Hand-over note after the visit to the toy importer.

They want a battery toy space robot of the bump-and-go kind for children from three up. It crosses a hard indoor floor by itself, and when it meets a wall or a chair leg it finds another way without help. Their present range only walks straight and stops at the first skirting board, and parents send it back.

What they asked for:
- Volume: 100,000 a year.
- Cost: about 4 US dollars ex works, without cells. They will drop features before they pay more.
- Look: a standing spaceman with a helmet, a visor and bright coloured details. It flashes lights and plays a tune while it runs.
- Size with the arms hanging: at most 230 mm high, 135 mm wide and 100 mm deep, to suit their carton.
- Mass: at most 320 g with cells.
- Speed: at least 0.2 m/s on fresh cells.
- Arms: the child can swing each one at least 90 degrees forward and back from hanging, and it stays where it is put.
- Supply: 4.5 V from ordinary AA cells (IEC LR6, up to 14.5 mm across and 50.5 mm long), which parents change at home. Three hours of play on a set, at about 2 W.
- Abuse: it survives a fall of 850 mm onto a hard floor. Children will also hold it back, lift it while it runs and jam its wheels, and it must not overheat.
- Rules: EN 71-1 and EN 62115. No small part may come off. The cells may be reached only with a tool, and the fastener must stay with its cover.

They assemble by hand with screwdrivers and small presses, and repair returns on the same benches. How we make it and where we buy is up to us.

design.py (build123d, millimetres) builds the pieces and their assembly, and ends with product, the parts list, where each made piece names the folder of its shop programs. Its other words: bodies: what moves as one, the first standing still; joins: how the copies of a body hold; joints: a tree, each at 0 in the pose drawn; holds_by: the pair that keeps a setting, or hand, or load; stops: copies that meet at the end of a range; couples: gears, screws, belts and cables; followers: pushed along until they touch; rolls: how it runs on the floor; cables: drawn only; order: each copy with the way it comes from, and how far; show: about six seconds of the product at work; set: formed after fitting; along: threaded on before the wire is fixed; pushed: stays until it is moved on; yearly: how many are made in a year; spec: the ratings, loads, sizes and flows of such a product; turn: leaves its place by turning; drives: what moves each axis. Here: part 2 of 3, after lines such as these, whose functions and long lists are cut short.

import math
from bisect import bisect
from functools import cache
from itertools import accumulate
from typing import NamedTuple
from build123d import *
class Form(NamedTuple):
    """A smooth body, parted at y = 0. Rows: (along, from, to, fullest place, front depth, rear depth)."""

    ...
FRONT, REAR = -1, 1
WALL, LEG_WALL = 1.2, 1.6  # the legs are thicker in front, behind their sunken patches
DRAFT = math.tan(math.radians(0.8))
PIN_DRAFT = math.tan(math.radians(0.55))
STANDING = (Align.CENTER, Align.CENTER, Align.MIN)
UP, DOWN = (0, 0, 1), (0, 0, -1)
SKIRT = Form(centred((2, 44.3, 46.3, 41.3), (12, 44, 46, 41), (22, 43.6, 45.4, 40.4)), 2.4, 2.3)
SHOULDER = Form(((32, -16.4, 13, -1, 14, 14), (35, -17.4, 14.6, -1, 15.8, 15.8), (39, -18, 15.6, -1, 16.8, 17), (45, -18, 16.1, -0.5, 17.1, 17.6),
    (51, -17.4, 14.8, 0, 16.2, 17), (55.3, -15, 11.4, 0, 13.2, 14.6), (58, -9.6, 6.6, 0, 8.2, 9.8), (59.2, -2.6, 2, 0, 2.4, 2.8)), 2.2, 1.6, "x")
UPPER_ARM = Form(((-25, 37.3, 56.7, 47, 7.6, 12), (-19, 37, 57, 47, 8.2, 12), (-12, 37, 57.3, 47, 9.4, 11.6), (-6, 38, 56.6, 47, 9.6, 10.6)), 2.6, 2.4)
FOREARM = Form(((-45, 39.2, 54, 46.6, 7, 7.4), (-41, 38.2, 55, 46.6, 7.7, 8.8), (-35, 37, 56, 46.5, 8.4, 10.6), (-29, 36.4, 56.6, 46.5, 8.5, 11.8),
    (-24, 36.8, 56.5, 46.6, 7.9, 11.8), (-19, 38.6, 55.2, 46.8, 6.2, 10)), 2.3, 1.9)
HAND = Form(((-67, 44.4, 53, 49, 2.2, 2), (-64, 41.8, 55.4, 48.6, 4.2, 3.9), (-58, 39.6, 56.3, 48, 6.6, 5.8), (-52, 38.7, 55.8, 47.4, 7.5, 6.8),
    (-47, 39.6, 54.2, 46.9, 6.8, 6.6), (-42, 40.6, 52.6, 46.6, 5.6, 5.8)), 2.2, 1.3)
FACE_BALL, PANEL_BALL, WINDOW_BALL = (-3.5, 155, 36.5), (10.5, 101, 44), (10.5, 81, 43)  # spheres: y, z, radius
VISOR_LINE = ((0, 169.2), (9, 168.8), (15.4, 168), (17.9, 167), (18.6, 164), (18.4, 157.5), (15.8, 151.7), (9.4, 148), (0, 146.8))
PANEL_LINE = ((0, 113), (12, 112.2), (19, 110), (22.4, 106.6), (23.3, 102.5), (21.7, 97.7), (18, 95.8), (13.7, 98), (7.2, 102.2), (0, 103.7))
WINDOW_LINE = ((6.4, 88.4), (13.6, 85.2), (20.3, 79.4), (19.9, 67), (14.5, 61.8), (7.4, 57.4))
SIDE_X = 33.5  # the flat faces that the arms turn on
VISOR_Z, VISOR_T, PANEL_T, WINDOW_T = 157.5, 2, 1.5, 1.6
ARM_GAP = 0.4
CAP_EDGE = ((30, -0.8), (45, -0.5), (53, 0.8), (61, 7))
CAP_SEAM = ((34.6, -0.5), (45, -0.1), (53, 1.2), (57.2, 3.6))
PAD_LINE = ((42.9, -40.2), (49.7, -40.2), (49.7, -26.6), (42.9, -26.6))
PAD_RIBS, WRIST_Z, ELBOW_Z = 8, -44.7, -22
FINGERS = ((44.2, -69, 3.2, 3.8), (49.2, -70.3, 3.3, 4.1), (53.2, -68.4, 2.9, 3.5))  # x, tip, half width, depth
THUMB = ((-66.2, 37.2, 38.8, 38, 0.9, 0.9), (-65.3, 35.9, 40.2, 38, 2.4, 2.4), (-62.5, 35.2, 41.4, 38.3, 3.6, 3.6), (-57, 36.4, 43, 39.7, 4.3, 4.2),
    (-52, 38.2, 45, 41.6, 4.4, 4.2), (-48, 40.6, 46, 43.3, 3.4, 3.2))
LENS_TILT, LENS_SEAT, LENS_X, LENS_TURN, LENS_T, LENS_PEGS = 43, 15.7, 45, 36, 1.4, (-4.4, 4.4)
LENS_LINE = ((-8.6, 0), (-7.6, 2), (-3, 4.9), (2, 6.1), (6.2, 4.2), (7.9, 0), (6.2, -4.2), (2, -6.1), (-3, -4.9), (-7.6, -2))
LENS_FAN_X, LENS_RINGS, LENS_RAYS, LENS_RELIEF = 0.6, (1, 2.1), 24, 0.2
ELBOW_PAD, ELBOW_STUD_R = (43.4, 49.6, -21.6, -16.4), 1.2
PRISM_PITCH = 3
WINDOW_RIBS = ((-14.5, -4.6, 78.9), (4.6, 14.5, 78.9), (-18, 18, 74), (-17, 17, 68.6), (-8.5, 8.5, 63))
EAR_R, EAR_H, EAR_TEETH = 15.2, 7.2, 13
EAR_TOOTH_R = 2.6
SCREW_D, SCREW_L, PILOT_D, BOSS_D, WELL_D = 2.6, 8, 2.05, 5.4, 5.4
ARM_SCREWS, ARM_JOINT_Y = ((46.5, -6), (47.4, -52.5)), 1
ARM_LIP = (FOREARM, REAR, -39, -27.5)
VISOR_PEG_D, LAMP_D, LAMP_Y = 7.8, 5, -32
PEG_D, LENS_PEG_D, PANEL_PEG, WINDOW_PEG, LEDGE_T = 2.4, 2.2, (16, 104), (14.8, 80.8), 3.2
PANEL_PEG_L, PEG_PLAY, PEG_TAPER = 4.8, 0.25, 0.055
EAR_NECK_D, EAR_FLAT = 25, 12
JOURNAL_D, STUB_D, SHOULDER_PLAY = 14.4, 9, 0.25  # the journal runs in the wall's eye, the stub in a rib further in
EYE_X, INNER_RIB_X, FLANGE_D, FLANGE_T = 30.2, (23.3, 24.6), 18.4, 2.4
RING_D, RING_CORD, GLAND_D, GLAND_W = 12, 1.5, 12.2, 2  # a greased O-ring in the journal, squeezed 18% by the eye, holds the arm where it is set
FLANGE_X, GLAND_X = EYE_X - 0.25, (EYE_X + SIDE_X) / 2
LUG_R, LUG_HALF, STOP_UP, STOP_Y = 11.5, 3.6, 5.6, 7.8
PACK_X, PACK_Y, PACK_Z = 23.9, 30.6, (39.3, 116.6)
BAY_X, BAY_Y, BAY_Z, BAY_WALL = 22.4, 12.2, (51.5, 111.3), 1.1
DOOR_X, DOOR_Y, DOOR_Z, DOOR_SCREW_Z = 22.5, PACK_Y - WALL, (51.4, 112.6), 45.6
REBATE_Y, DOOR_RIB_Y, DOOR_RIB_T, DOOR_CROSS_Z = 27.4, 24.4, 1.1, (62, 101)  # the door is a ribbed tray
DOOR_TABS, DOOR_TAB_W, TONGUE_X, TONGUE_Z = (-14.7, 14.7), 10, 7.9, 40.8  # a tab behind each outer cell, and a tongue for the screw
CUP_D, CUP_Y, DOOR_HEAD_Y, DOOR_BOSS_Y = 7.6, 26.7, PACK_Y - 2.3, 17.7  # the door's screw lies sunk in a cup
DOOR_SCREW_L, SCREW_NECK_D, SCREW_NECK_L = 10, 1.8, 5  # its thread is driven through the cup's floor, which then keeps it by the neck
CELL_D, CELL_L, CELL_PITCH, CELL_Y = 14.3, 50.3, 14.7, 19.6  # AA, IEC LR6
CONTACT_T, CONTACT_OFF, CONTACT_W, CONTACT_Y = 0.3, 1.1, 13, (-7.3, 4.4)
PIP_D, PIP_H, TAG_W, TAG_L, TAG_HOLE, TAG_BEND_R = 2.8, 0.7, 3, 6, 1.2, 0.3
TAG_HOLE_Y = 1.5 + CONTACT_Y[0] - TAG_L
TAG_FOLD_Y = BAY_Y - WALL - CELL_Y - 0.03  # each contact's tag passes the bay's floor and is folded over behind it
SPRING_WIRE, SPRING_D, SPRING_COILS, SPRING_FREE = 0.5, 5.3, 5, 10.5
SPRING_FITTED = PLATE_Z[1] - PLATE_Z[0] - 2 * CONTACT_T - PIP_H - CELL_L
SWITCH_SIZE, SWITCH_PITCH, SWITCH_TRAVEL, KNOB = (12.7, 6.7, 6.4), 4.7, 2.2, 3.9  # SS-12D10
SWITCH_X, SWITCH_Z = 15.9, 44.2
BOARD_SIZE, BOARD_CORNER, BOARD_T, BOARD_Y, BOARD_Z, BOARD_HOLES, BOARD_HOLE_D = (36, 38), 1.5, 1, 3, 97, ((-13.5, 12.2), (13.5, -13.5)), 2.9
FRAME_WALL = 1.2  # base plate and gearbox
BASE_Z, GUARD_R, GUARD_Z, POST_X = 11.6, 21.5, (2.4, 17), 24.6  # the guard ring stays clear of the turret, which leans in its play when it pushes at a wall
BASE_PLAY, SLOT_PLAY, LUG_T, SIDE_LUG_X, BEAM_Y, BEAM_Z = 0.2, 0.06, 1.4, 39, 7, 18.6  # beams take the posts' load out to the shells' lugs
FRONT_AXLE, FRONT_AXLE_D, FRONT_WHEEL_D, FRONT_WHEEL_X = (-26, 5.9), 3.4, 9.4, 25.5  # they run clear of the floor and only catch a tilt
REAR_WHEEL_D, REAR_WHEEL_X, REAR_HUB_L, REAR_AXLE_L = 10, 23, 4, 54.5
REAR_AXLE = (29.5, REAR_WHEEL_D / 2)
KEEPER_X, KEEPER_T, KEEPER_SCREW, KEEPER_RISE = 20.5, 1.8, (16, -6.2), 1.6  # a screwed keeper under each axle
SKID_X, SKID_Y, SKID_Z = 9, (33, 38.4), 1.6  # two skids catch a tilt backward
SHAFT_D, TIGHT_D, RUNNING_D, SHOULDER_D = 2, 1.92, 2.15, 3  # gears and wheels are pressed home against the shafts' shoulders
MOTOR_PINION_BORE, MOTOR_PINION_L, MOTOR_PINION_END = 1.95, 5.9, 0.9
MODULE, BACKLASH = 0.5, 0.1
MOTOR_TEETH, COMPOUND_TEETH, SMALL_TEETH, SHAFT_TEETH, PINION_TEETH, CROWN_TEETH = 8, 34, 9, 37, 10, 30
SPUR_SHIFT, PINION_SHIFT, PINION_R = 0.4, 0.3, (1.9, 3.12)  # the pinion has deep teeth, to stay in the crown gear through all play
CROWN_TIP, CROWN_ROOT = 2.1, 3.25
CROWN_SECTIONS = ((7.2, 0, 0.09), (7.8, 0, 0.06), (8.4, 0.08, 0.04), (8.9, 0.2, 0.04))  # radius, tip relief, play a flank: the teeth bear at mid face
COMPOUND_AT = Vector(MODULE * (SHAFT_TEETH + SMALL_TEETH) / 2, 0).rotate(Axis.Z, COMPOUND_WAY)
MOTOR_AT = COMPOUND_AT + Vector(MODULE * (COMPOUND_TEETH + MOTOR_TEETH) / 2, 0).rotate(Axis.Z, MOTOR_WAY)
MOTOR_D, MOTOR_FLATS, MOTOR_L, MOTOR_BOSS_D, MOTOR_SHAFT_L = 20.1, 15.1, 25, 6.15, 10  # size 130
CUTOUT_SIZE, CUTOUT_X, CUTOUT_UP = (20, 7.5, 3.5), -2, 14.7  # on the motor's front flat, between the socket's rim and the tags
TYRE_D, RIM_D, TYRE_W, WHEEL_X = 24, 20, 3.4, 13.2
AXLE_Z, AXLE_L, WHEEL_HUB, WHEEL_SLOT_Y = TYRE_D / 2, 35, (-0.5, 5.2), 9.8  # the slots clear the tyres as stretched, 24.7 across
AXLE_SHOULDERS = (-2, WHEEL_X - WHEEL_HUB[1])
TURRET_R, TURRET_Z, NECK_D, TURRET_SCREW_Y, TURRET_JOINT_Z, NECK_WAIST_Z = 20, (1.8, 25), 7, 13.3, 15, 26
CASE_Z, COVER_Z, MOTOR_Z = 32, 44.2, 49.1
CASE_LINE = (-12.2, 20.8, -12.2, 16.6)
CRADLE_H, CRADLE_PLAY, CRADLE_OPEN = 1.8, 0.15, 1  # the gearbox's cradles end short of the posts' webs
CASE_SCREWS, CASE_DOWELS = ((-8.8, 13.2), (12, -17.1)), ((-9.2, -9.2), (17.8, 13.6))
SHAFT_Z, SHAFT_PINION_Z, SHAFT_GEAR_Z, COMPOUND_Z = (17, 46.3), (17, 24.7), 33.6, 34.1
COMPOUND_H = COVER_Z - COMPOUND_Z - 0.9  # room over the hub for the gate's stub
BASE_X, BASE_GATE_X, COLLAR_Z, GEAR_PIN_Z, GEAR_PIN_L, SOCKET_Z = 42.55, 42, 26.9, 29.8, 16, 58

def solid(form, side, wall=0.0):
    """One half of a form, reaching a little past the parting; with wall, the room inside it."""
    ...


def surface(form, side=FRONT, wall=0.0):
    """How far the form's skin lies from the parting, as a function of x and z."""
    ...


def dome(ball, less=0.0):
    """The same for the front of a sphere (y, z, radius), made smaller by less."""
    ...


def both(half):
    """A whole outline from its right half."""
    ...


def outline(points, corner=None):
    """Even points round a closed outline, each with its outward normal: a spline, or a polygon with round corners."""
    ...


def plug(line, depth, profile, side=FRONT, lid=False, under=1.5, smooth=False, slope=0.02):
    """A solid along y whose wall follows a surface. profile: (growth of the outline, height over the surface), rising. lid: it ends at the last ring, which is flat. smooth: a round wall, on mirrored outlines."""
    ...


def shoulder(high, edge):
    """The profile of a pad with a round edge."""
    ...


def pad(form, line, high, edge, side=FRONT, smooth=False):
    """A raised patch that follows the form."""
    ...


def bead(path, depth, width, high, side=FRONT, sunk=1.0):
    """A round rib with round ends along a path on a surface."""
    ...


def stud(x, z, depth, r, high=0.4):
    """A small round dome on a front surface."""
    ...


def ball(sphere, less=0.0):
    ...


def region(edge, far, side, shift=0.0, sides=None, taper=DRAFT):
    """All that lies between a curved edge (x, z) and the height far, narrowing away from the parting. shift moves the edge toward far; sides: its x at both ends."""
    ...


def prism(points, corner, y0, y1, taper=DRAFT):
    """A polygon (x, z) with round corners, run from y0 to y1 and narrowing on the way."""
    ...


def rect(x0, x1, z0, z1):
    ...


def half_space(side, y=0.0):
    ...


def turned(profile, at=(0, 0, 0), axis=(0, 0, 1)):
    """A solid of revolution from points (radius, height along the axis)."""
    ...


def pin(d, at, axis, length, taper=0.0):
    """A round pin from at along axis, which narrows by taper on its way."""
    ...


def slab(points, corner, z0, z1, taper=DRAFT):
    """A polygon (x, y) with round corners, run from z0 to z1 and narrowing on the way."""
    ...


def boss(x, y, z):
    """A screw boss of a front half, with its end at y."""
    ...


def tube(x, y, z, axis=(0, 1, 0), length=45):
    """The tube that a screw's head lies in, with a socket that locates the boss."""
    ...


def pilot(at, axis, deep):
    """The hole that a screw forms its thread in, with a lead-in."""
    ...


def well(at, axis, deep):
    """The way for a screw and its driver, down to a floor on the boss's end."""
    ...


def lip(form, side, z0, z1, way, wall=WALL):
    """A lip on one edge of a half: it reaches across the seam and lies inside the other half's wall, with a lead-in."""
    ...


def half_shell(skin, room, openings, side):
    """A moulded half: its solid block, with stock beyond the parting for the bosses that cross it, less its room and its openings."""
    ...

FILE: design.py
def make_battery_door():
    # In place on the rear shell; it hooks in above and is screwed below
    (z0, z1), t = DOOR_Z, DOOR_RIB_T
    rib = lambda x0, x1, za, zb, y: prism(rect(x0, x1, za, zb), 0, DOOR_Y + 0.2, y, PIN_DRAFT)
    with BuildPart() as door:
        # The tray, and its deeper rims beside and below the cells
        add(prism(rect(-DOOR_X, DOOR_X, z0, z1), 0.6, REBATE_Y, PACK_Y))
        add(prism(rect(-TONGUE_X, TONGUE_X, TONGUE_Z, z0 + 5), 2.2, REBATE_Y, PACK_Y))
        add(prism(rect(0.2 - DOOR_X, DOOR_X - 0.2, z0 + 0.2, BAY_Z[1] - 0.6), 0.5, REBATE_Y, DOOR_RIB_Y))
        add(prism(rect(0.05 - TONGUE_X, TONGUE_X - 0.05, TONGUE_Z + 0.05, z0 + 5), 2.15, REBATE_Y, DOOR_RIB_Y))
        add(prism(rect(t + 0.2 - DOOR_X, DOOR_X - t - 0.2, z0 + t + 0.2, z1 - t - 0.2), 0.3, DOOR_Y, DOOR_RIB_Y - 1, -PIN_DRAFT), mode=Mode.SUBTRACT)
        add(prism(rect(t - TONGUE_X, TONGUE_X - t, TONGUE_Z + t, z0 + 0.2), 1.1, DOOR_Y, DOOR_RIB_Y - 1, -PIN_DRAFT), mode=Mode.SUBTRACT)
        # Ribs between the cells, across them, and out from the screw's cup
        add([rib(way * CELL_PITCH / 2 - t / 2, way * CELL_PITCH / 2 + t / 2, z0 + 0.8, BAY_Z[1] - 0.8, DOOR_RIB_Y + 0.1) for way in (1, -1)])
        add([rib(0.8 - DOOR_X, DOOR_X - 0.8, z - t / 2, z + t / 2, CELL_Y + CELL_D / 2 + 0.3) for z in DOOR_CROSS_Z])
        add(rib(0.6 - TONGUE_X, TONGUE_X - 0.6, DOOR_SCREW_Z - t / 2, DOOR_SCREW_Z + t / 2, CUP_Y + 0.1))
        add(pin(CUP_D, (0, DOOR_Y + 0.5, DOOR_SCREW_Z), (0, -1, 0), DOOR_Y + 0.5 - CUP_Y, DRAFT))
        for x in DOOR_TABS:
            with BuildSketch(Plane.YZ.offset(x)):
                Polygon((REBATE_Y, z1 - 0.6), (DOOR_Y - 0.1, z1 - 0.6), (DOOR_Y - 0.1, z1 + 1.5), (DOOR_Y - 0.6, z1 + 2), (REBATE_Y, z1 + 2.05), align=None)
            extrude(amount=DOOR_TAB_W / 2, both=True)
        add([prism(rect(-7, 7, z - 0.5, z + 0.5), 0.4, PACK_Y - 0.2, PACK_Y + 0.5, 0.15) for z in (z0 + 6, z0 + 8.5, z0 + 11)])
        floor, r = DOOR_HEAD_Y - CUP_Y, PILOT_D / 2 + 0.03
        add(turned([(0, -1), (r, -1), (r, floor - 0.2), (r + 0.2, floor), (2.65, floor), (2.72, floor + 3), (0, floor + 3)], (0, CUP_Y, DOOR_SCREW_Z), (0, 1, 0)),
            mode=Mode.SUBTRACT)
    return door.part


# ---------------------------------------------------------------- Arms: the left one, about the shoulder axis; the right one is its mirror image

LENS_UP = Vector(0, -math.cos(math.radians(LENS_TILT)), math.sin(math.radians(LENS_TILT)))


def lens_plane(way=1):
    """The lens's seat on the shoulder; its x runs from the lens's point to its round end."""
    slope = Vector(0, LENS_UP.Z, -LENS_UP.Y)
    turn = math.radians(LENS_TURN)
    return Plane(Vector(way * LENS_X, 0, 0) + LENS_UP * LENS_SEAT - slope * 0.6, x_dir=Vector(way * math.cos(turn), 0, 0) - slope * math.sin(turn), z_dir=LENS_UP)


def finger(x, tip, half, deep, past):
    rows = ((0.1, 0.28), (0.7, 0.62), (2, 0.88), (5, 1), (10, 1.04), (15, 0.95))
    return Form(tuple((tip + up, x + lean - half * size, x + lean + half * size, x + lean, deep * size * (1 + up / 26), deep * size * (1 + up / 40))
        for up, size in rows for lean in [(48.4 - x) * (up / 24) ** 2]), 2, past)


@cache
def arm_form(side, wall=0.0):
    """The arm's big shapes on one side of the parting; with wall, the room inside them."""
    inner = SIDE_X + ARM_GAP + wall
    with BuildPart() as arm:
        add(solid(SHOULDER, side, wall))
        if not wall:
            add(solid(SHOULDER, side, -0.6) & region(CAP_EDGE, 30, side, taper=0.03))
        add(prism(rect(0, inner - 5 * DRAFT, -30, 30), 0, -side * 5, side * 30, -DRAFT), mode=Mode.SUBTRACT)
        if wall:
            add(prism(rect(SHOULDER.rows[-1][0] - wall - 0.1, 70, -30, 30), 0, -side * 5, side * 30, -0.03), mode=Mode.SUBTRACT)
        if side == FRONT:
            add(pin(40, lens_plane().origin - LENS_UP * wall, LENS_UP, 8), mode=Mode.SUBTRACT)
        add(solid(UPPER_ARM, side, wall))
        add(solid(FOREARM, side, wall))
        add(solid(HAND, side, wall))
    return arm.part


@cache
def arm_skin(side):
    """One half of the arm as a solid block."""
    forearm = surface(FOREARM)
    with BuildPart() as skin:
        add(arm_form(side))
        add(solid(Form(tuple((WRIST_Z + up, 46.6 - a, 46.6 + a, 46.6, a - 0.5, a)
            for up, a in ((-2.1, 6), (-1.6, 7.8), (-0.6, 8.4), (0.6, 8.5), (1.5, 8.1), (2.1, 6.6))), 2.3, 2.2), side))
        add(bead(CAP_SEAM, surface(SHOULDER, side, -0.6), 1.1, 0.45, side))
        add(solid(Form(THUMB, 2, 0.6), side))
        for k, sizes in enumerate(FINGERS):
            add(solid(finger(*sizes, 0.7 + 0.1 * k), side))
        add(turned([(0, 54.5), (4.6, 54.5), (4.3, 56.7), (3.3, 57.3), (0, 57.5)], (0, 0, ELBOW_Z), (1, 0, 0)))
        if side == FRONT:
            add(pad(FOREARM, outline(PAD_LINE, 1.2), 0.7, 0.5))
            (x0, z0), (x1, z1) = PAD_LINE[0], PAD_LINE[2]
            add([bead(((x0 + 0.8, z), (x1 - 0.8, z)), lambda x, z: forearm(x, z) + 0.7, 0.9, 0.3, sunk=0.4) for k in range(PAD_RIBS)
                for z in [z0 + 1.5 + k * (z1 - z0 - 3) / (PAD_RIBS - 1)]])
            add(pad(UPPER_ARM, outline(rect(*ELBOW_PAD), 0.9), 0.4, 0.3))
            add(stud(sum(ELBOW_PAD[:2]) / 2, sum(ELBOW_PAD[2:]) / 2, lambda x, z: surface(UPPER_ARM)(x, z) + 0.4, ELBOW_STUD_R))
            add(pad(HAND, outline(rect(43.6, 52.6, -57.4, -50), 1.5), 0.35, 0.4))
        # Stub, flange, journal with the ring's gland, thrust collar and stop lug
        r, rim, end, stub, tip = JOURNAL_D / 2, FLANGE_D / 2, FLANGE_X - FLANGE_T, STUB_D / 2, INNER_RIB_X[0] - 0.7
        gland = [(r, GLAND_X - GLAND_W / 2 - 0.03), (GLAND_D / 2, GLAND_X - GLAND_W / 2 + 0.03), (GLAND_D / 2, GLAND_X + GLAND_W / 2 - 0.03), (r, GLAND_X + GLAND_W / 2 + 0.03)]
        add(turned([(0, tip - 0.1), (stub - 0.4, tip), (stub, tip + 0.4), (stub, end - 0.1), (rim, end), (rim, FLANGE_X - 0.5), (rim - 0.5, FLANGE_X - 0.04), (r, FLANGE_X),
            *gland, (r, SIDE_X + 0.02), (rim - 1, SIDE_X + 0.06), (rim - 0.6, SIDE_X + 0.6), (rim - 0.6, SIDE_X + 1.2), (0, SIDE_X + 1.2)], axis=(1, 0, 0)))
        add(prism(rect(end + 0.08, FLANGE_X - 0.55, -LUG_R, -r), 0, -side * 0.5, side * LUG_HALF))
    return skin.part


@cache
def arm_room(side):
    """All that is hollow in one half of the arm, with the space beyond its parting."""
    with BuildPart() as room:
        add(arm_form(side, WALL))
        stub, neck, step = STUB_D / 2 - 1.4, GLAND_D / 2 - 2.3, FLANGE_X - FLANGE_T + 1.6
        add(turned([(0, INNER_RIB_X[0] + 0.5), (stub, INNER_RIB_X[0] + 0.6), (stub, step), (neck, step + 0.1), (neck, 38), (0, 38.5)], axis=(1, 0, 0)))
        add(half_space(-side))
        if side == ARM_LIP[1]:
            add([lip(*ARM_LIP, way) for way in (1, -1)], mode=Mode.SUBTRACT)
        for x, z in ARM_SCREWS:
            add(boss(x, ARM_JOINT_Y, z) if side == FRONT else tube(x, ARM_JOINT_Y, z), mode=Mode.SUBTRACT)
        if side == FRONT:
            add([pilot((x, ARM_JOINT_Y, z), (0, -1, 0), ARM_JOINT_Y + surface(form, FRONT, WALL)(x, z) - 0.2) for form, (x, z) in zip((SHOULDER, HAND), ARM_SCREWS)])
    return room.part


def arm_openings(side):
    """The slots that the lens's pegs pass aslant, in front; the screws' wells behind."""
    if side == FRONT:
        wide, tall = LENS_PEG_D / 2 + 0.22, (LENS_PEG_D * -LENS_UP.Y + WALL * LENS_UP.Z) / 2 + 0.22
        spots = [lens_plane().from_local_coords((x, 0, -WALL / 2)) for x in LENS_PEGS]
        return [prism(rect(p.X - wide, p.X + wide, p.Z - tall, p.Z + tall), 0.8, p.Y - 2.6, p.Y + 2.6, 0.045) for p in spots]
    return [well((x, ARM_JOINT_Y, z), (0, 1, 0), 22) for x, z in ARM_SCREWS]


@cache
def make_left_arm_front():
    return half_shell(arm_skin(FRONT), arm_room(FRONT), arm_openings(FRONT), FRONT)


@cache
def make_left_arm_rear():
    return half_shell(arm_skin(REAR), arm_room(REAR), arm_openings(REAR), REAR)


def make_right_arm_front():
    with BuildPart() as arm:
        add(mirror(make_left_arm_front(), Plane.YZ, mode=Mode.PRIVATE))
    return arm.part


def make_right_arm_rear():
    with BuildPart() as arm:
        add(mirror(make_left_arm_rear(), Plane.YZ, mode=Mode.PRIVATE))
    return arm.part


# ---------------------------------------------------------------- Visor, panel, window, ears and lenses


def cap(line, sphere, outer, inner, edge):
    """A piece of a hollow sphere inside an outline, with a bevelled edge. outer, inner."""
    walls = plug(line, dome(sphere, outer), ((0, outer - inner - 0.6), (-0.05, -edge), (-edge - 0.15, 0.1)))
    return (walls & ball(sphere, outer)) - ball(sphere, inner)


def visor_peg(grow, y0, y1):
    """The visor's hollow peg, or its hole: round, with a flat below that clocks it."""
    r = VISOR_PEG_D / 2 + grow + (LAMP_Y - y0) * PIN_DRAFT
    return pin(2 * r, (0, y0, VISOR_Z), (0, -1, 0), y0 - y1, -PIN_DRAFT) - prism(rect(-10, 10, VISOR_Z - 10, VISOR_Z - r + 0.4), 0, y0, y1, PIN_DRAFT)


def pegs(spot, sphere, inner, length):
    """Two pegs on the back of a cap."""
    x, z = spot
    r, y = PEG_D / 2, -dome(sphere, inner)(x, z)
    return [turned([(0, -0.8), (r, -0.8), (r, length - 0.4), (r - 0.3, length), (0, length)], (way * x, y, z), (0, 1, 0)) for way in (1, -1)]


def make_visor():
    line, face = outline(both(VISOR_LINE)), dome(FACE_BALL, 0.5 - VISOR_T)
    with BuildPart() as visor:
        add(cap(line, FACE_BALL, -VISOR_T, -0.03, 0.4))
        add(plug(line, face, ((-1.9, -0.2), (-1.4, 0.7))) - ball(FACE_BALL, 0.5 - VISOR_T), mode=Mode.SUBTRACT)
        add(pin(7.2, (0, 0.6 - face(0, VISOR_Z), VISOR_Z), (0, -1, 0), 1.2, 0.2))
        add(pin(5.6, (0, -0.7 - face(0, VISOR_Z), VISOR_Z), (0, 1, 0), 0.5, 0.5), mode=Mode.SUBTRACT)
        spots = [(PRISM_PITCH * (i + j % 2 / 2), VISOR_Z + PRISM_PITCH * j / 2) for i in range(-7, 7) for j in range(-8, 9)]
        inside = lambda x, z: min((px - x) * nx + (pz - z) * nz for px, pz, nx, nz in line) > 2.9 and math.hypot(x, z - VISOR_Z) > 4.8
        add([facet(Vector(x, -face(x, z), z)) for x, z in spots if inside(x, z)])
        back = -dome(FACE_BALL)(0, VISOR_Z)
        add(visor_peg(-0.04, LAMP_Y, back - 0.6))
        add(turned([(0, -0.2), (LAMP_D / 2 + 0.3, -0.2), (LAMP_D / 2 + 0.08, 0.3), (LAMP_D / 2 + 0.01, LAMP_Y - back), (0, LAMP_Y - back)],
            (0, LAMP_Y, VISOR_Z), (0, -1, 0)), mode=Mode.SUBTRACT)
    return visor.part


def facet(at):
    """One small pyramid of the visor's prism pattern."""
    up = (at - Vector(0, *FACE_BALL[:2])).normalized()
    half = 0.47 * PRISM_PITCH
    base = Plane(at - up * 0.06, x_dir=Vector(0, 0, 1).cross(up), z_dir=up) * Wire.make_polygon([(half, 0), (0, half), (-half, 0), (0, -half)])
    return Solid.make_loft([base, Vertex(*(at + up * 0.45))], True)


def make_chest_panel():
    with BuildPart() as panel:
        add(cap(outline(both(PANEL_LINE)), PANEL_BALL, 0, PANEL_T - 0.03, 0.25))
        add(pegs(PANEL_PEG, PANEL_BALL, PANEL_T, PANEL_PEG_L))
    return panel.part


def make_belly_window():
    face = dome(WINDOW_BALL)
    with BuildPart() as window:
        add(cap(outline(both(WINDOW_LINE), 1.5), WINDOW_BALL, 0, WINDOW_T - 0.03, 0.4))
        add([bead(((x0, z), (x1, z)), face, 1.9, 0.55, sunk=0.3) for x0, x1, z in WINDOW_RIBS])
        add(plug(outline(rect(-5.4, 5.4, 78, 86.6), 0.8), face, shoulder(0.7, 0.5), under=0.2) & ball(WINDOW_BALL, -0.7) - ball(WINDOW_BALL, 0.5))
        add(pegs(WINDOW_PEG, WINDOW_BALL, WINDOW_T, 3.5))
    return window.part


def make_ear():
    """About its own axis; z = 0 lies on the seat."""
    with BuildPart() as tooth:
        with Locations((EAR_R - EAR_TOOTH_R, 0, 0.1)):
            Cone(EAR_TOOTH_R, EAR_TOOTH_R - 0.15, EAR_H - 0.1, align=STANDING)
        fillet(tooth.edges().sort_by(Axis.Z)[-1], 0.9)
    with BuildPart() as ear:
        add(turned([(0, 0.1), (EAR_R - 1.5, 0.1), (EAR_R - 1.65, EAR_H - 1.2), (EAR_R - 2.4, EAR_H - 0.5), (0, EAR_H - 0.5)]))
        with PolarLocations(0, EAR_TEETH):
            add(tooth.part)
        neck, under = EAR_NECK_D / 2, -WALL - 0.1
        with BuildPart(mode=Mode.PRIVATE) as stem:
            add(pin(EAR_NECK_D, (0, 0, 0.5), DOWN, 0.8 - under))
            with Locations((0, -EAR_FLAT - 5, 0)):
                Box(20, 10, 10, mode=Mode.SUBTRACT)
        add(stem.part)
        add(turned([(0, under), (neck + 1.6, under), (neck + 1.55, under - WALL + 0.3), (neck + 1.2, under - WALL), (0, under - WALL)]))
        add(turned([(0, under - 2), (neck - 1.5, under - 2), (neck - 1.6, EAR_H - 2.2), (neck - 2.2, EAR_H - 0.5 - WALL), (0, EAR_H - 0.5 - WALL)]), mode=Mode.SUBTRACT)
    return ear.part


def make_shoulder_lens():
    """Its seat is z = 0."""
    line, foot, crest = outline(LENS_LINE), LENS_T - 0.05, LENS_T + LENS_RELIEF
    with BuildPart() as lens:
        add(plug(line, lambda x, z: 0, ((0, 0.4), (-0.15, 0.95), (-0.8, LENS_T)), lid=True, under=0.4).rotate(Axis.X, -90))
        add([turned([(0, 0.3), (LENS_PEG_D / 2, 0.3), (LENS_PEG_D / 2, 0.3 - WALL), (LENS_PEG_D / 2 - 0.3, -WALL), (0, -WALL)], (x, 0, 0)) for x in LENS_PEGS])
        # Rings and a fan of rays on its face
        add([turned([(r - 0.4, foot), (r + 0.4, foot), (r, crest)], (LENS_FAN_X, 0, 0)) for r in LENS_RINGS])
        for k in range(LENS_RAYS):
            way = Vector(1, 0).rotate(Axis.Z, 360 * k / LENS_RAYS)
            reach = min(((x - LENS_FAN_X) * nx + y * ny - 1.2) / lean for x, y, nx, ny in line if (lean := way.X * nx + way.Y * ny) > 0.1)
            ends = [Wire.make_polygon([Vector(LENS_FAN_X, 0, h) + way * r + Vector(-way.Y, way.X) * u for u, h in ((-0.11 * r, foot), (0.11 * r, foot), (0, crest))])
                for r in (LENS_RINGS[-1] + 0.6, reach)]
            add(Solid.make_loft(ends, True))
    return lens.part


# ---------------------------------------------------------------- Base plate and support wheels


def slot(x0, x1, axle, bore, low):
    """The way of an axle up into its bearing, with a lead-in at the height low."""
    (y, z), r = axle, bore / 2
    with BuildPart() as way:
        with BuildSketch(Plane.YZ.offset(min(x0, x1))):
            with BuildLine():
                Polyline((y - r, z), (y - r - 0.03, low + 0.45), (y - r - 0.5, low - 0.1), (y + r + 0.5, low - 0.1), (y + r + 0.03, low + 0.45), (y + r, z))
                ThreePointArc((y + r, z), (y, z + r), (y - r, z))
            make_face()
        extrude(amount=abs(x1 - x0), dir=(1, 0, 0))
    return way.part


def saddle(x0, x1, axle, d, reach=None):
    """A forked rib under the base plate that an axle bears up into. With reach, the fork ends there and stops the axle's end."""
    (y, z), out = axle, math.copysign(1, x1 - x0)
    rib = slab(rect(*sorted((x0, x1)), y - d / 2 - 1.35, y + d / 2 + 1.35), 0, BASE_Z + 0.5, z - d / 2, PIN_DRAFT)
    return rib - slot(x0 - out, reach or x1 + out, axle, d + 0.15, z - d / 2)


def keeper_places():
    """Where the top face of each keeper lies, under its axle."""
    return [Vector(0, y, z - d / 2 - 0.15) for (y, z), d in ((FRONT_AXLE, FRONT_AXLE_D), (REAR_AXLE, SHAFT_D))]


def keeper_joints(at):
    """Where a keeper meets the ends of its two bosses."""
    return [at + Vector(way * KEEPER_SCREW[0], KEEPER_SCREW[1], KEEPER_RISE) for way in (1, -1)]


def make_base_plate():
    """About the turret's axis, at its height over the floor."""
    top = BASE_Z + FRAME_WALL
    with BuildPart() as base:
        with BuildSketch(Plane.XY.offset(BASE_Z)):
            with BuildLine():
                for side in (FRONT, REAR):
                    depth = surface(SKIRT, side, WALL + BASE_PLAY)
                    Spline([(x, side * max(depth(x, top), 0) * (0 < k < 24)) for k in range(25) for x in [BASE_X * math.cos(k * math.pi / 24)]])
            make_face()
        extrude(amount=FRAME_WALL)
        add(slab(rect(BASE_GATE_X, BASE_X + 2, -15, 15), 0, BASE_Z - 0.1, top + 0.1, -DRAFT), mode=Mode.SUBTRACT)  # a flat, which leaves room for the gate's stub
        # Guard ring round the turret, and the gearbox's posts
        add(turned([(0, GUARD_Z[0]), (GUARD_R + 1.25, GUARD_Z[0]), (GUARD_R + 1.4, BASE_Z + 0.8), (GUARD_R + 1.3, GUARD_Z[1]), (0, GUARD_Z[1])]))
        for way in (1, -1):
            add(pin(BOSS_D, (way * POST_X, 0, CASE_Z), DOWN, CASE_Z - top + 0.5, -PIN_DRAFT))
            ends = [Wire.make_polygon([(way * POST_X + end * (0.7 - (z - top) * PIN_DRAFT), y, z)
                for y, z in ((-11, top - 0.5), (11, top - 0.5), (6, CASE_Z), (-6, CASE_Z))]) for end in (-1, 1)]
            add(Solid.make_loft(ends, True))
            add([slab(rect(*sorted((way * (GUARD_R - 1), way * (SIDE_LUG_X - 0.7))), y - 0.62, y + 0.62), 0, top - 0.5, BEAM_Z, PIN_DRAFT) for y in (-BEAM_Y, BEAM_Y)])
            add(pilot((way * POST_X, 0, CASE_Z), DOWN, 7.4), mode=Mode.SUBTRACT)
            add(pin(3.2, (way * POST_X, 0, BASE_Z - 0.1), UP, CASE_Z - BASE_Z - 8.7, DRAFT), mode=Mode.SUBTRACT)
        add(turned([(0, 0), (GUARD_R + 0.2, 0), (GUARD_R, BASE_Z), (GUARD_R + 0.1, GUARD_Z[1] + 0.5), (0, GUARD_Z[1] + 0.5)]), mode=Mode.SUBTRACT)
        # The axles' saddles, the keepers' bosses and the skids
        hub, end = REAR_HUB_L / 2 + 0.25, REAR_AXLE_L / 2 + 0.2
        for way in (1, -1):
            add(saddle(way * (FRONT_WHEEL_X - 2.6), way * (FRONT_WHEEL_X - 1.2), FRONT_AXLE, FRONT_AXLE_D))
            add(saddle(way * (REAR_WHEEL_X - hub - 1.4), way * (REAR_WHEEL_X - hub), REAR_AXLE, SHAFT_D))
            add(saddle(way * (REAR_WHEEL_X + hub), way * (end + 1.1), REAR_AXLE, SHAFT_D, way * end))
            (y0, y1), low = SKID_Y, SKID_Z
            ends = [Wire.make_polygon([(way * SKID_X + side * (0.7 - (BASE_Z - z) * PIN_DRAFT), y, z) for y, z in ((y0, BASE_Z + 0.5), (y0 + 0.3, low + 2),
                (y0 + 2.3, low), (y1 - 0.8, low), (y1 - 0.15, low + 0.7), (y1, BASE_Z + 0.5))]) for side in (-1, 1)]
            add(Solid.make_loft(ends, True))
        for joint in (joint for at in keeper_places() for joint in keeper_joints(at)):
            r, up, deep = BOSS_D / 2, BASE_Z - joint.Z, SCREW_L - WALL + 0.7
            add(turned([(0, 0), (r - 0.3, 0), (r, 0.3), (r + 0.07, up + 0.5), (r, deep + 1), (0, deep + 1)], joint))
            add(pilot(joint, UP, deep), mode=Mode.SUBTRACT)
    return base.part


def make_axle_keeper():
    """Shuts the saddles from below; z = 0 is its top face, and the axle runs along x."""
    x, y = KEEPER_SCREW
    with BuildPart() as keeper:
        add(slab(both(((x - 5.5, -2.4), (x - 4.2, y - 1.6), (x - 1.8, y - 4), (x + 1.6, y - 4), (KEEPER_X, y - 1.2), (KEEPER_X, 2.4))), 1.5, 0, -KEEPER_T))
        for joint in keeper_joints(Vector()):
            add(tube(*joint, DOWN, KEEPER_RISE + 0.5))
            add(well(joint, DOWN, KEEPER_RISE + KEEPER_T + 0.5), mode=Mode.SUBTRACT)
    return keeper.part


def make_front_wheel_set():
    """Two thin wheels moulded on their axle, along x."""
    r, big, x = FRONT_AXLE_D / 2, FRONT_WHEEL_D / 2, FRONT_WHEEL_X
    half = [(r, x - 1), (big - 0.4, x - 0.8), (big, x - 0.4), (big, x + 0.4), (big - 0.4, x + 0.8), (r + 0.3, x + 1), (r + 0.3, x + 3.8),
        (r - 0.4, x + 4.5), (0, x + 4.55)]
    with BuildPart() as wheels:
        add(turned([*((r, -h) for r, h in half[::-1]), *half], axis=(1, 0, 0)))
    return wheels.part


def make_rear_wheel():
    r, bore = REAR_WHEEL_D / 2, RUNNING_D / 2
    hub = REAR_HUB_L / 2
    half = [(r, 0), (r - 0.03, 1.1), (r - 0.4, 1.5), (r - 1.1, 1.5), (r - 1.2, 0.6), (2.5, 0.6), (2.4, hub), (bore + 0.3, hub), (bore, hub - 0.3)]
    with BuildPart() as wheel:
        add(turned([*half, *((r, -h) for r, h in half[:0:-1])]))
    return wheel.part


def shaft_line(length, shoulders=()):
    """A shaft's profile (radius, height), chamfered at both ends; between its shoulders it is thicker."""
    r, big = SHAFT_D / 2, SHOULDER_D / 2
    thick = [(r, shoulders[0]), (big, shoulders[0]), (big, shoulders[1]), (r, shoulders[1])] if shoulders else []
    return [(0, 0), (r - 0.3, 0), (r, 0.3), *thick, (r, length - 0.3), (r - 0.3, length), (0, length)]


def steel_shaft(line):
    with BuildPart() as shaft:
        add(turned(line))
    return shaft.part


REAR_AXLE_LINE = shaft_line(REAR_AXLE_L)
DRIVE_AXLE_LINE = shaft_line(AXLE_L, [AXLE_L / 2 + x for x in AXLE_SHOULDERS])
VERTICAL_SHAFT_LINE = shaft_line(SHAFT_Z[1] - SHAFT_Z[0], [z - SHAFT_Z[0] for z in (SHAFT_PINION_Z[1], SHAFT_GEAR_Z)])


def make_rear_axle():
    return steel_shaft(REAR_AXLE_LINE)


# ---------------------------------------------------------------- Turret


def make_drive_axle():
    # Knurled under both wheels and the crown gear, and drawn plain
    return steel_shaft(DRIVE_AXLE_LINE)


def make_vertical_shaft():
    # Knurled under its pinion and its gear, and drawn plain
    return steel_shaft(VERTICAL_SHAFT_LINE)


def bore(d, z0, z1, waist=None):
    """A shaft's hole with a lead-in at each end. With waist, it has its size at that height and draft from there."""
    at = lambda z, more=0: (d / 2 + more + (0 if waist is None else abs(z - waist) * PIN_DRAFT), z)
    middle = [at(waist)] if waist is not None and z0 < waist < z1 else []
    return turned([(0, z0 - 0.1), at(z0 - 0.1, 0.3), at(z0 + 0.25), *middle, at(z1 - 0.25), at(z1 + 0.1, 0.3), (0, z1 + 0.1)])


def make_drive_wheel():
    """z = 0 is the outer face of the flange that the tyre lies against."""
    r, top, (back, nose) = RIM_D / 2, 1.2 + TYRE_W, WHEEL_HUB
    with BuildPart() as disc:
        add(turned([(0, back), (2.3, back), (2.4, 0), (r + 0.65, 0), (r + 0.7, 1.2), (r, 1.2), (r - 0.03, top - 0.4), (r - 0.3, top), (r - 1.15, top),
            (r - 1.25, 1.2), (2.4, 1.2), (2.3, nose), (0, nose)]))
        add(bore(TIGHT_D, back, nose), mode=Mode.SUBTRACT)
    return disc.part

def make_tyre():
    """Stretched 4% over the rim; the wheel's flange and the cup's slot keep it there."""
    with BuildPart() as tyre:
        Cylinder(TYRE_D / 2, TYRE_W, align=STANDING)
        fillet(tyre.edges().filter_by(GeomType.CIRCLE), 0.8)
        Cylinder(RIM_D / 2 - 0.4, TYRE_W, align=STANDING, mode=Mode.SUBTRACT)
    return tyre.part


def make_turret_cup():
    (low, high), r = TURRET_Z, TURRET_R
    with BuildPart() as cup:
        add(turned([(0, low), (r - 1.6, low), (r - 0.3, low + 1.5), (r, high), (r - 1.2, high), (r - 1.5, low + 2), (r - 2.2, low + 1.3), (0, low + 1.3)]))
        # A blister under the crown gear
        add(slab(rect(-CROWN_ROOT - 3.2, 1.8 - CROWN_TIP, -5.4, 5.4), 1.6, low + 0.3, low - 0.6, 0.1))
        add(slab(rect(-CROWN_ROOT - 2, 0.6 - CROWN_TIP, -4.2, 4.2), 0.6, low + 0.5, low + 2, -0.1), mode=Mode.SUBTRACT)
        for way in (1, -1):
            add(tube(0, way * TURRET_SCREW_Y, TURRET_JOINT_Z, DOWN, TURRET_JOINT_Z - low - 0.6))
            add(slab(rect(-0.9, 0.9, *sorted((way * (TURRET_SCREW_Y + 3.2), way * (r - 1)))), 0, low + 1.1, TURRET_JOINT_Z))
            # The axle's keeper and end stop
            add(slab(rect(*sorted((way * (WHEEL_X + 2.6), way * (r - 1))), -0.8, 0.8), 0, low + 1.6,
                AXLE_Z - SHAFT_D / 2 - 0.15) + slab(rect(*sorted((way * (WHEEL_X + 2.58), way * (r - 1.7))), -0.82, 0.82), 0, low + 0.6, low + 1.6))
            add(slab(rect(*sorted((way * (AXLE_L / 2 + 0.25), way * (r - 0.9))), -1.4, 1.4), 0, low + 1.1, AXLE_Z + 1.5, PIN_DRAFT))
            add(slab(rect(*sorted((way * (WHEEL_X - 5.1), way * (WHEEL_X + 0.5))), -WHEEL_SLOT_Y, WHEEL_SLOT_Y), 0.8, low - 0.5, low + 2, -DRAFT), mode=Mode.SUBTRACT)
            add(well((0, way * TURRET_SCREW_Y, TURRET_JOINT_Z), DOWN, TURRET_JOINT_Z), mode=Mode.SUBTRACT)
    return cup.part


def make_turret_cover():
    """Carries the vertical shaft in its neck and the drive axle in its prongs."""
    # Neck and collar run in silicone grease in the gearbox's bush, so that the turret swivels under its side load
    low, r, neck = TURRET_Z[1], TURRET_R, NECK_D / 2
    with BuildPart() as cover:
        add(turned([(0, low), (r - 2.6, low), (r - 2.5, low - 1.4), (r - 1.7, low - 1.4), (r - 1.35, low - 1), (r - 1.32, low), (r, low), (r - 0.05, low + 1.3),
            (5.6, low + 1.3), (5.5, COLLAR_Z), (neck, COLLAR_Z), (neck - 0.06, SHAFT_GEAR_Z - 0.6), (neck - 0.4, SHAFT_GEAR_Z - 0.15), (0, SHAFT_GEAR_Z - 0.15)]))
        add(bore(SHOULDER_D + RUNNING_D - SHAFT_D, low, SHAFT_GEAR_Z - 0.15, NECK_WAIST_Z), mode=Mode.SUBTRACT)
        # Two prongs carry the axle; the one behind the crown gear takes its thrust
        for way, play in ((-1, 0.05), (1, 0.3)):
            face = WHEEL_X - WHEEL_HUB[0] + play - (low + 0.5 - AXLE_Z) * PIN_DRAFT
            add(slab(rect(*sorted((way * face, way * (face + 1.8))), -3.6, 3.6), 0, low + 0.5, AXLE_Z - 2.5, PIN_DRAFT))
            add(slot(way * (face - 0.2), way * (face + 2), (0, AXLE_Z), RUNNING_D, AXLE_Z - 2.5), mode=Mode.SUBTRACT)
        # Two props, inside the wheels, back it in a fall
        for way, over in ((-1, 2.4), (1, SHOULDER_D / 2)):
            add(slab(rect(*sorted((way * (AXLE_SHOULDERS[1] - 2.1), way * (AXLE_SHOULDERS[1] - 0.5))), -2.6, 2.6), 0, low + 0.5, AXLE_Z + over + 0.25, PIN_DRAFT))
        for way in (1, -1):
            add(pin(BOSS_D, (0, way * TURRET_SCREW_Y, TURRET_JOINT_Z), UP, low - TURRET_JOINT_Z + 0.5, -PIN_DRAFT))
            add(pilot((0, way * TURRET_SCREW_Y, TURRET_JOINT_Z), UP, low - TURRET_JOINT_Z), mode=Mode.SUBTRACT)
    return cover.part


# ---------------------------------------------------------------- Gears: involute, module 0.5, 20 degrees

PRESSURE = math.radians(20)


def tooth_angle(teeth, shift, r):
    """Half the angle that a tooth takes at the radius r."""
    pitch = MODULE * teeth / 2
    involute = lambda a: math.tan(a) - a
    return (MODULE * (math.pi / 2 + 2 * shift * math.tan(PRESSURE)) - BACKLASH / 2) / (2 * pitch) + involute(PRESSURE) - involute(math.acos(min(pitch * math.cos(PRESSURE) / r, 1)))


def gear_face(teeth, shift, radii=None):
    """A spur gear's outline, with a tooth along x; small pinions have shortened tips, unless radii gives root and tip."""
    pitch = MODULE * teeth / 2
    root, tip = radii or (pitch + MODULE * (shift - 1.25), pitch + MODULE * (1 + shift - (0.25 if shift > 0 else 0)))
    foot = max(pitch * math.cos(PRESSURE), root + 0.15)
    at = lambda r, a: (r * math.cos(a), r * math.sin(a))
    with BuildSketch() as face:
        with BuildLine():
            for k in range(teeth):
                mid, step = 2 * math.pi * k / teeth, 2 * math.pi / teeth
                flanks = [[at(r, mid + way * tooth_angle(teeth, shift, r)) for r in (foot, 0.55 * foot + 0.45 * tip, tip)] for way in (-1, 1)]
                ThreePointArc(*flanks[0])
                Line(flanks[0][2], flanks[1][2])
                ThreePointArc(*flanks[1])
                half = tooth_angle(teeth, shift, foot)
                Polyline(flanks[1][0], at(root, mid + half + 0.05 / root), at(root, mid + step - half - 0.05 / root), at(foot, mid + step - half))
        make_face()
    return face.sketch


def make_motor_pinion():
    """Its bore is blind, and stops on the end of the motor's shaft."""
    r, top = MOTOR_PINION_BORE / 2, MOTOR_PINION_L
    with BuildPart() as pinion:
        extrude(gear_face(MOTOR_TEETH, SPUR_SHIFT), amount=top)
        add(turned([(0, MOTOR_PINION_END), (r, MOTOR_PINION_END), (r, top - 0.4), (r + 0.2, top + 0.1), (0, top + 0.1)]), mode=Mode.SUBTRACT)
    return pinion.part


def make_compound_gear():
    """Runs free on its pin, the pinion below."""
    with BuildPart() as gear:
        extrude(gear_face(SMALL_TEETH, SPUR_SHIFT), amount=5.2)
        extrude(Plane.XY.offset(5) * gear_face(COMPOUND_TEETH, -SPUR_SHIFT), amount=2.6)
        add(turned([(2.35, 7.7), (2.4, 6.4), (6.5, 6.4), (6.6, 7.7)]), mode=Mode.SUBTRACT)
        add(pin(4.7, (0, 0, 7), UP, COMPOUND_H - 7, DRAFT))
        add(bore(RUNNING_D, 0, COMPOUND_H, 5), mode=Mode.SUBTRACT)
    return gear.part


def make_shaft_gear():
    """Its wide hub lands on the case's floor when the toy is lifted."""
    with BuildPart() as gear:
        extrude(Plane.XY.offset(1) * gear_face(SHAFT_TEETH, -SPUR_SHIFT), amount=2.8)
        add(turned([(2.35, 3.9), (2.4, 2.4), (7.1, 2.4), (7.2, 3.9)]), mode=Mode.SUBTRACT)
        add(turned([(0, 0), (4.95, 0), (5, 1.5), (2.45, 1.5), (2.35, 5.2), (0, 5.2)]))
        add(bore(TIGHT_D, 0, 5.2), mode=Mode.SUBTRACT)
    return gear.part


def make_shaft_pinion():
    """Its hub keeps the turret on when the toy is lifted."""
    high = SHAFT_PINION_Z[1] - SHAFT_PINION_Z[0]
    with BuildPart() as pinion:
        extrude(gear_face(PINION_TEETH, PINION_SHIFT, PINION_R), amount=high - 1.2)
        add(pin(6.6, (0, 0, high - 1.2), UP, 1.2, DRAFT))
        add(bore(TIGHT_D, 0, high), mode=Mode.SUBTRACT)
    return pinion.part


def crown_flank(r, deep):
    """Half the thickness that the pinion's teeth leave to a crown tooth, at the radius r and that far from the pinion's axis."""
    step, (root, tip) = math.pi / PINION_TEETH, PINION_R
    flank = [(rho, step - tooth_angle(PINION_TEETH, PINION_SHIFT, rho)) for rho in (root + (tip - root) * k / 60 for k in range(61)) if rho > deep]
    spots = [(rho * math.sin(b), b - a) for rho, a in flank for b in (math.acos(deep / rho), -math.acos(deep / rho))]
    return r * min(math.asin(u / r) - turn * PINION_TEETH / CROWN_TEETH for u, turn in spots)


def make_crown_gear():
    """z = 0 is the pinion's axis; the teeth look up at it, one of them along x. Its hub reaches from the axle's shoulder to the wheel's hub."""
    outer, back, nose = CROWN_SECTIONS[-1][0], -AXLE_SHOULDERS[1], AXLE_SHOULDERS[0]
    sections = []
    for r, relief, play in CROWN_SECTIONS:
        levels = [CROWN_TIP + relief + (PINION_R[1] - 0.1 - CROWN_TIP - relief) * k / 3 for k in range(4)]
        halves = [*accumulate([min(crown_flank(r, deep) - play, 0.62) for deep in levels[::-1]], lambda below, half: min(below - 0.01, half))][::-1]
        side = [*zip(halves, levels), (halves[-1] + 0.08, CROWN_ROOT + 0.05)]
        sections.append(Wire.make_polygon([(r, way * half, -deep) for way in (1, -1) for half, deep in side[::-way]]))
    with BuildPart() as crown:
        add(turned([(0, back), (2.3, back), (2.4, -CROWN_ROOT - 1.4), (outer + 0.1, -CROWN_ROOT - 1.4), (outer + 0.15, -CROWN_ROOT), (2.4, -CROWN_ROOT), (2.3, nose), (0, nose)]))
        with PolarLocations(0, CROWN_TEETH):
            add(Solid.make_loft(sections, True))
        add(bore(TIGHT_D, back, nose), mode=Mode.SUBTRACT)
    return crown.part


# ---------------------------------------------------------------- Gearbox


def make_gearbox_case():
    x0, x1, y0, y1 = CASE_LINE
    floor = CASE_Z + FRAME_WALL
    with BuildPart() as case:
        add(slab(rect(*CASE_LINE), 3.2, CASE_Z, COVER_Z))
        add(slab(rect(x0 + 1.4, x1 - 1.4, y0 + 1.4, y1 - 1.4), 1.8, floor, COVER_Z + 1, -DRAFT), mode=Mode.SUBTRACT)
        add([slab(rect(*sorted((way * (POST_X + 3.2), edge - way)), -6.5, 6.5), 0, CASE_Z, floor) for way, edge in ((1, x1), (-1, x0))])
        # Gussets, from the walls out to the feet
        for way, edge in ((1, x1), (-1, x0)):
            toe, top = way * (POST_X + 2.6), min(floor + 0.6 * (POST_X - way * edge), COVER_Z - 2)
            plan = ((edge - way * 0.7, floor - 0.5), (toe, floor - 0.5), (toe, floor + 0.8), (edge - way * 0.7, top + 1.2))
            add([Solid.make_loft([Wire.make_polygon([(u, y + end * (0.7 - (z - floor) * DRAFT), z) for u, z in plan]) for end in (-1, 1)], True) for y in (-5.4, 5.4)])
        # A half-round cradle with a lead-in under each foot locates the gearbox on the posts
        r = BOSS_D / 2 + CRADLE_PLAY
        for way in (1, -1):
            cradle = turned([(r, -0.5), (r + 0.03, CRADLE_H - 0.7), (r + 0.5, CRADLE_H), (r + FRAME_WALL - 0.04, CRADLE_H), (r + FRAME_WALL, -0.5)], (way * POST_X, 0, CASE_Z), DOWN)
            add(cradle & slab(rect(*sorted((0, way * (POST_X - CRADLE_OPEN))), -6.5, 6.5), 0, CASE_Z + 0.5, CASE_Z - CRADLE_H - 1))
        x, y = CASE_SCREWS[1]
        add(slab(rect(x - 0.8, x + 0.8, y, y0 + 0.8), 0, CASE_Z, COVER_Z))
        add([pin(BOSS_D + 0.2, (x, y, CASE_Z), UP, COVER_Z - CASE_Z, PIN_DRAFT) for x, y in CASE_SCREWS])
        add([pilot((x, y, COVER_Z), DOWN, COVER_Z - floor) for x, y in CASE_SCREWS], mode=Mode.SUBTRACT)
        add([turned([(0, CASE_Z + 1), (2, CASE_Z + 1), (1.88, COVER_Z), (0.95, COVER_Z), (0.95, COVER_Z + 1.1), (0.65, COVER_Z + 1.5), (0, COVER_Z + 1.5)],
            (x, y, 0)) for x, y in CASE_DOWELS])
        # The turret's bush and the gear pin's boss
        add(pin(NECK_D + 3.6, (0, 0, CASE_Z + 0.5), DOWN, CASE_Z + 0.45 - COLLAR_Z, DRAFT))
        add(bore(NECK_D + 0.15, COLLAR_Z + 0.05, floor, floor), mode=Mode.SUBTRACT)
        add(turned([(0, GEAR_PIN_Z - 1.2), (2.3, GEAR_PIN_Z - 1.2), (2.4, CASE_Z + 0.5), (2.2, COMPOUND_Z - 0.05), (0, COMPOUND_Z - 0.05)], COMPOUND_AT))
        add(turned([(0, GEAR_PIN_Z), (SHAFT_D / 2 + 0.02, GEAR_PIN_Z), (SHAFT_D / 2 + 0.06, COMPOUND_Z - 0.35), (SHAFT_D / 2 + 0.36, COMPOUND_Z),
            (0, COMPOUND_Z)], COMPOUND_AT), mode=Mode.SUBTRACT)
        add([pin(SCREW_D + 0.3, (way * POST_X, 0, CASE_Z - 1), UP, 3) for way in (1, -1)], mode=Mode.SUBTRACT)
    return case.part


def motor_face(grow):
    """The motor's flat-sided outline."""
    with BuildSketch() as face:
        Circle(MOTOR_D / 2 + grow)
        Rectangle(2 * MOTOR_D, MOTOR_FLATS + 2 * grow, mode=Mode.INTERSECT)
    return face.sketch


def make_gearbox_cover():
    """With the socket that grips the motor by its flats."""
    x0, x1, y0, y1 = CASE_LINE
    top, seat = COVER_Z + FRAME_WALL, Location((MOTOR_AT.X, MOTOR_AT.Y, 0))
    with BuildPart() as cover:
        add(slab(rect(x0, x1 + 0.9, y0 - 1.8, y1), 3.2, COVER_Z, top))
        x, y = CASE_SCREWS[1]
        add(slab(rect(x - 3.2, x + 3.2, y - 3.2, y0 + 4), 3, COVER_Z, top))
        extrude(seat * Plane.XY.offset(top - 0.5).location * motor_face(1.55), amount=SOCKET_Z - top + 0.5, taper=0.7)
        extrude(seat * Plane.XY.offset(MOTOR_Z).location * motor_face(-0.03), amount=2.8, mode=Mode.SUBTRACT)
        extrude(seat * Plane.XY.offset(SOCKET_Z + 0.5).location * motor_face(0.13), amount=MOTOR_Z + 2.3 - SOCKET_Z, taper=1.2, mode=Mode.SUBTRACT)
        extrude(seat * Plane.XY.offset(MOTOR_Z).location * motor_face(-0.2), amount=top - MOTOR_Z, taper=1, mode=Mode.SUBTRACT)
        add(pin(MOTOR_BOSS_D + 2.8, MOTOR_AT + Vector(0, 0, MOTOR_Z), DOWN, MOTOR_Z - top + 0.3, -DRAFT))
        add(slab(rect(MOTOR_AT.X - 10.5, MOTOR_AT.X + 10.5, MOTOR_AT.Y - 0.6, MOTOR_AT.Y + 0.6), 0, top - 0.5, MOTOR_Z))
        add(bore(MOTOR_BOSS_D + 0.1, COVER_Z, MOTOR_Z, COVER_Z).moved(seat), mode=Mode.SUBTRACT)
        # Two fingers reach between the switch's tags and keep it in its pocket
        behind = DOOR_Y - SWITCH_SIZE[2] - 0.15
        for x in (SWITCH_X - SWITCH_PITCH / 2, SWITCH_X + SWITCH_PITCH / 2):
            add(slab(rect(x - 0.8, x + 0.8, y1 - 1.6, behind), 0, COVER_Z, top + 1.3))
        # Blind bearings for the vertical shaft and the gear pin
        for at, d in ((Vector(), RUNNING_D), (COMPOUND_AT, SHAFT_D + 0.08)):
            add(pin(4.6, at + Vector(0, 0, top - 0.5), UP, 2.9, DRAFT))
            add(turned([(0, -0.1), (d / 2 + 0.4, -0.1), (d / 2, 0.3), (d / 2, 2.5), (0, 2.5)], at + Vector(0, 0, COVER_Z)), mode=Mode.SUBTRACT)
        add([pin(d, (x, y, COVER_Z - 1), UP, FRAME_WALL + 1.01) for spots, d in ((CASE_SCREWS, SCREW_D + 0.3), (CASE_DOWELS, 2.05)) for x, y in spots],
            mode=Mode.SUBTRACT)
    return cover.part


# ---------------------------------------------------------------- Contacts and board


def pip(x, z):
    """The cone of an embossed pip, standing on z: a cell's cap bears on it, or a spring stands round it."""
    return turned([(0, 0), (PIP_D / 2 + PIP_H, 0), (PIP_D / 2, PIP_H), (0, PIP_H)], (x, 0, z))


def contact_line(wide):
    """A contact's blank, each corner with its radius; the tag points to -y."""
    w, (low, high), t = wide / 2, CONTACT_Y, TAG_W / 2
    half = [(t, low - TAG_L, 1), (t, low, 0.2), (w, low, 1), (w, high, 1)]
    return half + [(-x, y, r) for x, y, r in half[::-1]]


def contact(wide, pips, folded=True):
    """A contact plate, with its tag folded over as fitted, or flat as stamped."""
    start = TAG_FOLD_Y + TAG_BEND_R
    end = start - math.pi / 2 * (TAG_BEND_R + CONTACT_T / 2)
    with BuildPart() as plate:
        with BuildSketch() as plan:
            Polygon(*((x, y) for x, y, _ in contact_line(wide)), align=None)
            for x, y, radius in contact_line(wide):
                fillet(plan.vertices().sort_by_distance((x, y, 0))[0], radius)
            with Locations((0, TAG_HOLE_Y)):
                Circle(TAG_HOLE / 2, mode=Mode.SUBTRACT)
        extrude(amount=CONTACT_T)
        for x in pips:
            add(pip(x, CONTACT_T))
            add(pip(x, 0), mode=Mode.SUBTRACT)
        if folded:
            hinge = Axis((0, start, CONTACT_T + TAG_BEND_R), (-1, 0, 0))
            leg = (plate.part & half_space(FRONT, end)).moved(Pos(0, start - end, 0)).rotate(hinge, 90)
            split(bisect_by=Plane.XZ.offset(-start), keep=Keep.BOTTOM)
            revolve(plate.faces().sort_by(Axis.Y)[0], hinge, 90)
            add(leg)
    return plate.part


BRIDGE, TERMINAL = (CELL_PITCH + CONTACT_W, (-CELL_PITCH / 2, CELL_PITCH / 2)), (CONTACT_W, (0,))


def make_bridge_contact():
    return contact(*BRIDGE)


def make_terminal_contact():
    return contact(*TERMINAL)


def make_contact_spring():
    # The coil is drawn as a tube of its fitted length
    with BuildPart() as spring:
        Cylinder(SPRING_D / 2, SPRING_FITTED, align=STANDING)
        Cylinder(SPRING_D / 2 - SPRING_WIRE, SPRING_FITTED, align=STANDING, mode=Mode.SUBTRACT)
    return spring.part


def make_board():
    with BuildPart() as board:
        with BuildSketch():
            RectangleRounded(*BOARD_SIZE, BOARD_CORNER)
            with Locations(*BOARD_HOLES):
                Circle(BOARD_HOLE_D / 2, mode=Mode.SUBTRACT)
        extrude(amount=BOARD_T)
    return board.part


# ---------------------------------------------------------------- Bought parts


def pan_screw(shank):
    """A cross-recessed pan head on a shank of that profile."""
    with BuildPart() as screw:
        add(turned([*shank, (2.45, 0), (2.45, 1.25), (2.2, 1.8), (1.65, 2.15), (0, 2.15)]))
        with BuildSketch(Plane.XY.offset(2.15)):
            Rectangle(2.5, 0.6)
            Rectangle(0.6, 2.5)
        extrude(amount=-1, mode=Mode.SUBTRACT)
    return screw.part


def make_screw():
    return pan_screw([(0, -SCREW_L), (0.25, -SCREW_L), (SCREW_D / 2, 2.1 - SCREW_L), (SCREW_D / 2, 0)])


def make_door_screw():
    r, neck = SCREW_D / 2, SCREW_NECK_D / 2
    return pan_screw([(0, -DOOR_SCREW_L), (neck, -DOOR_SCREW_L), (r, 0.6 - DOOR_SCREW_L), (r, -SCREW_NECK_L), (neck, -SCREW_NECK_L), (neck, 0)])


def make_friction_ring():
    with BuildPart() as rubber:
        Torus((RING_D + RING_CORD) / 2, RING_CORD / 2)
    return rubber.part


def make_cell():
    r = CELL_D / 2
    with BuildPart() as cell:
        add(turned([(0, 0), (r - 0.4, 0), (r, 0.5), (r, CELL_L - 1.7), (r - 0.4, CELL_L - 1.2), (2.55, CELL_L - 1.2), (2.55, CELL_L), (0, CELL_L)]))
    return cell.part


def make_motor():
    """The front face is z = 0 and the shaft points down; the two solder tags stand on the flat toward -y."""
    with BuildPart() as motor:
        extrude(motor_face(0), amount=MOTOR_L)
        add(pin(MOTOR_BOSS_D, (0, 0, 0), DOWN, 1.7))
        add(pin(10, (0, 0, MOTOR_L), UP, 2.3))
        with Locations((0, -MOTOR_FLATS / 2 - 0.7, MOTOR_L - 2.4)):
            Box(8.5, 1.4, 4.8)
        with Locations(*((way * 3, -MOTOR_FLATS / 2 - 2.4, MOTOR_L - 2.4) for way in (1, -1))):
            Box(0.4, 2.2, 2)
        add(pin(SHAFT_D + 0.06, (0, 0, -2), UP, MOTOR_L + 5), mode=Mode.SUBTRACT)
    return motor.part


def make_motor_rotor():
    # The armature inside the can is left out
    with BuildPart() as rotor:
        add(pin(SHAFT_D, (0, 0, -MOTOR_SHAFT_L), UP, 38))
        chamfer(rotor.edges().filter_by(GeomType.CIRCLE), 0.2)
    return rotor.part


def make_capacitor():
    """A ceramic disc whose two leads reach the motor's tags."""
    with BuildPart() as disc:
        add(pin(5, (0, -1, 4.2), (0, 1, 0), 2))
        for way in (1, -1):
            add(prism(((way * 2.4, -0.8), (way * 2.8, -0.8), (way * 2.8, 1.4), (way * 1.4, 3), (way * 1, 2.8), (way * 2.4, 1.2))[::way], 0, -0.25, 0.25, 0))
    return disc.part


def make_thermal_cutout():
    """z = 0 lies on the motor's flat; both leads leave the end toward -x."""
    with BuildPart() as cutout:
        Box(*CUTOUT_SIZE, align=STANDING)
        fillet(cutout.faces().sort_by(Axis.Z)[-1].edges(), 0.5)
    return cutout.part


def make_gear_pin():
    with BuildPart() as dowel:
        Cylinder(SHAFT_D / 2, GEAR_PIN_L, align=STANDING)
        chamfer(dowel.edges().filter_by(GeomType.CIRCLE), 0.2)
    return dowel.part
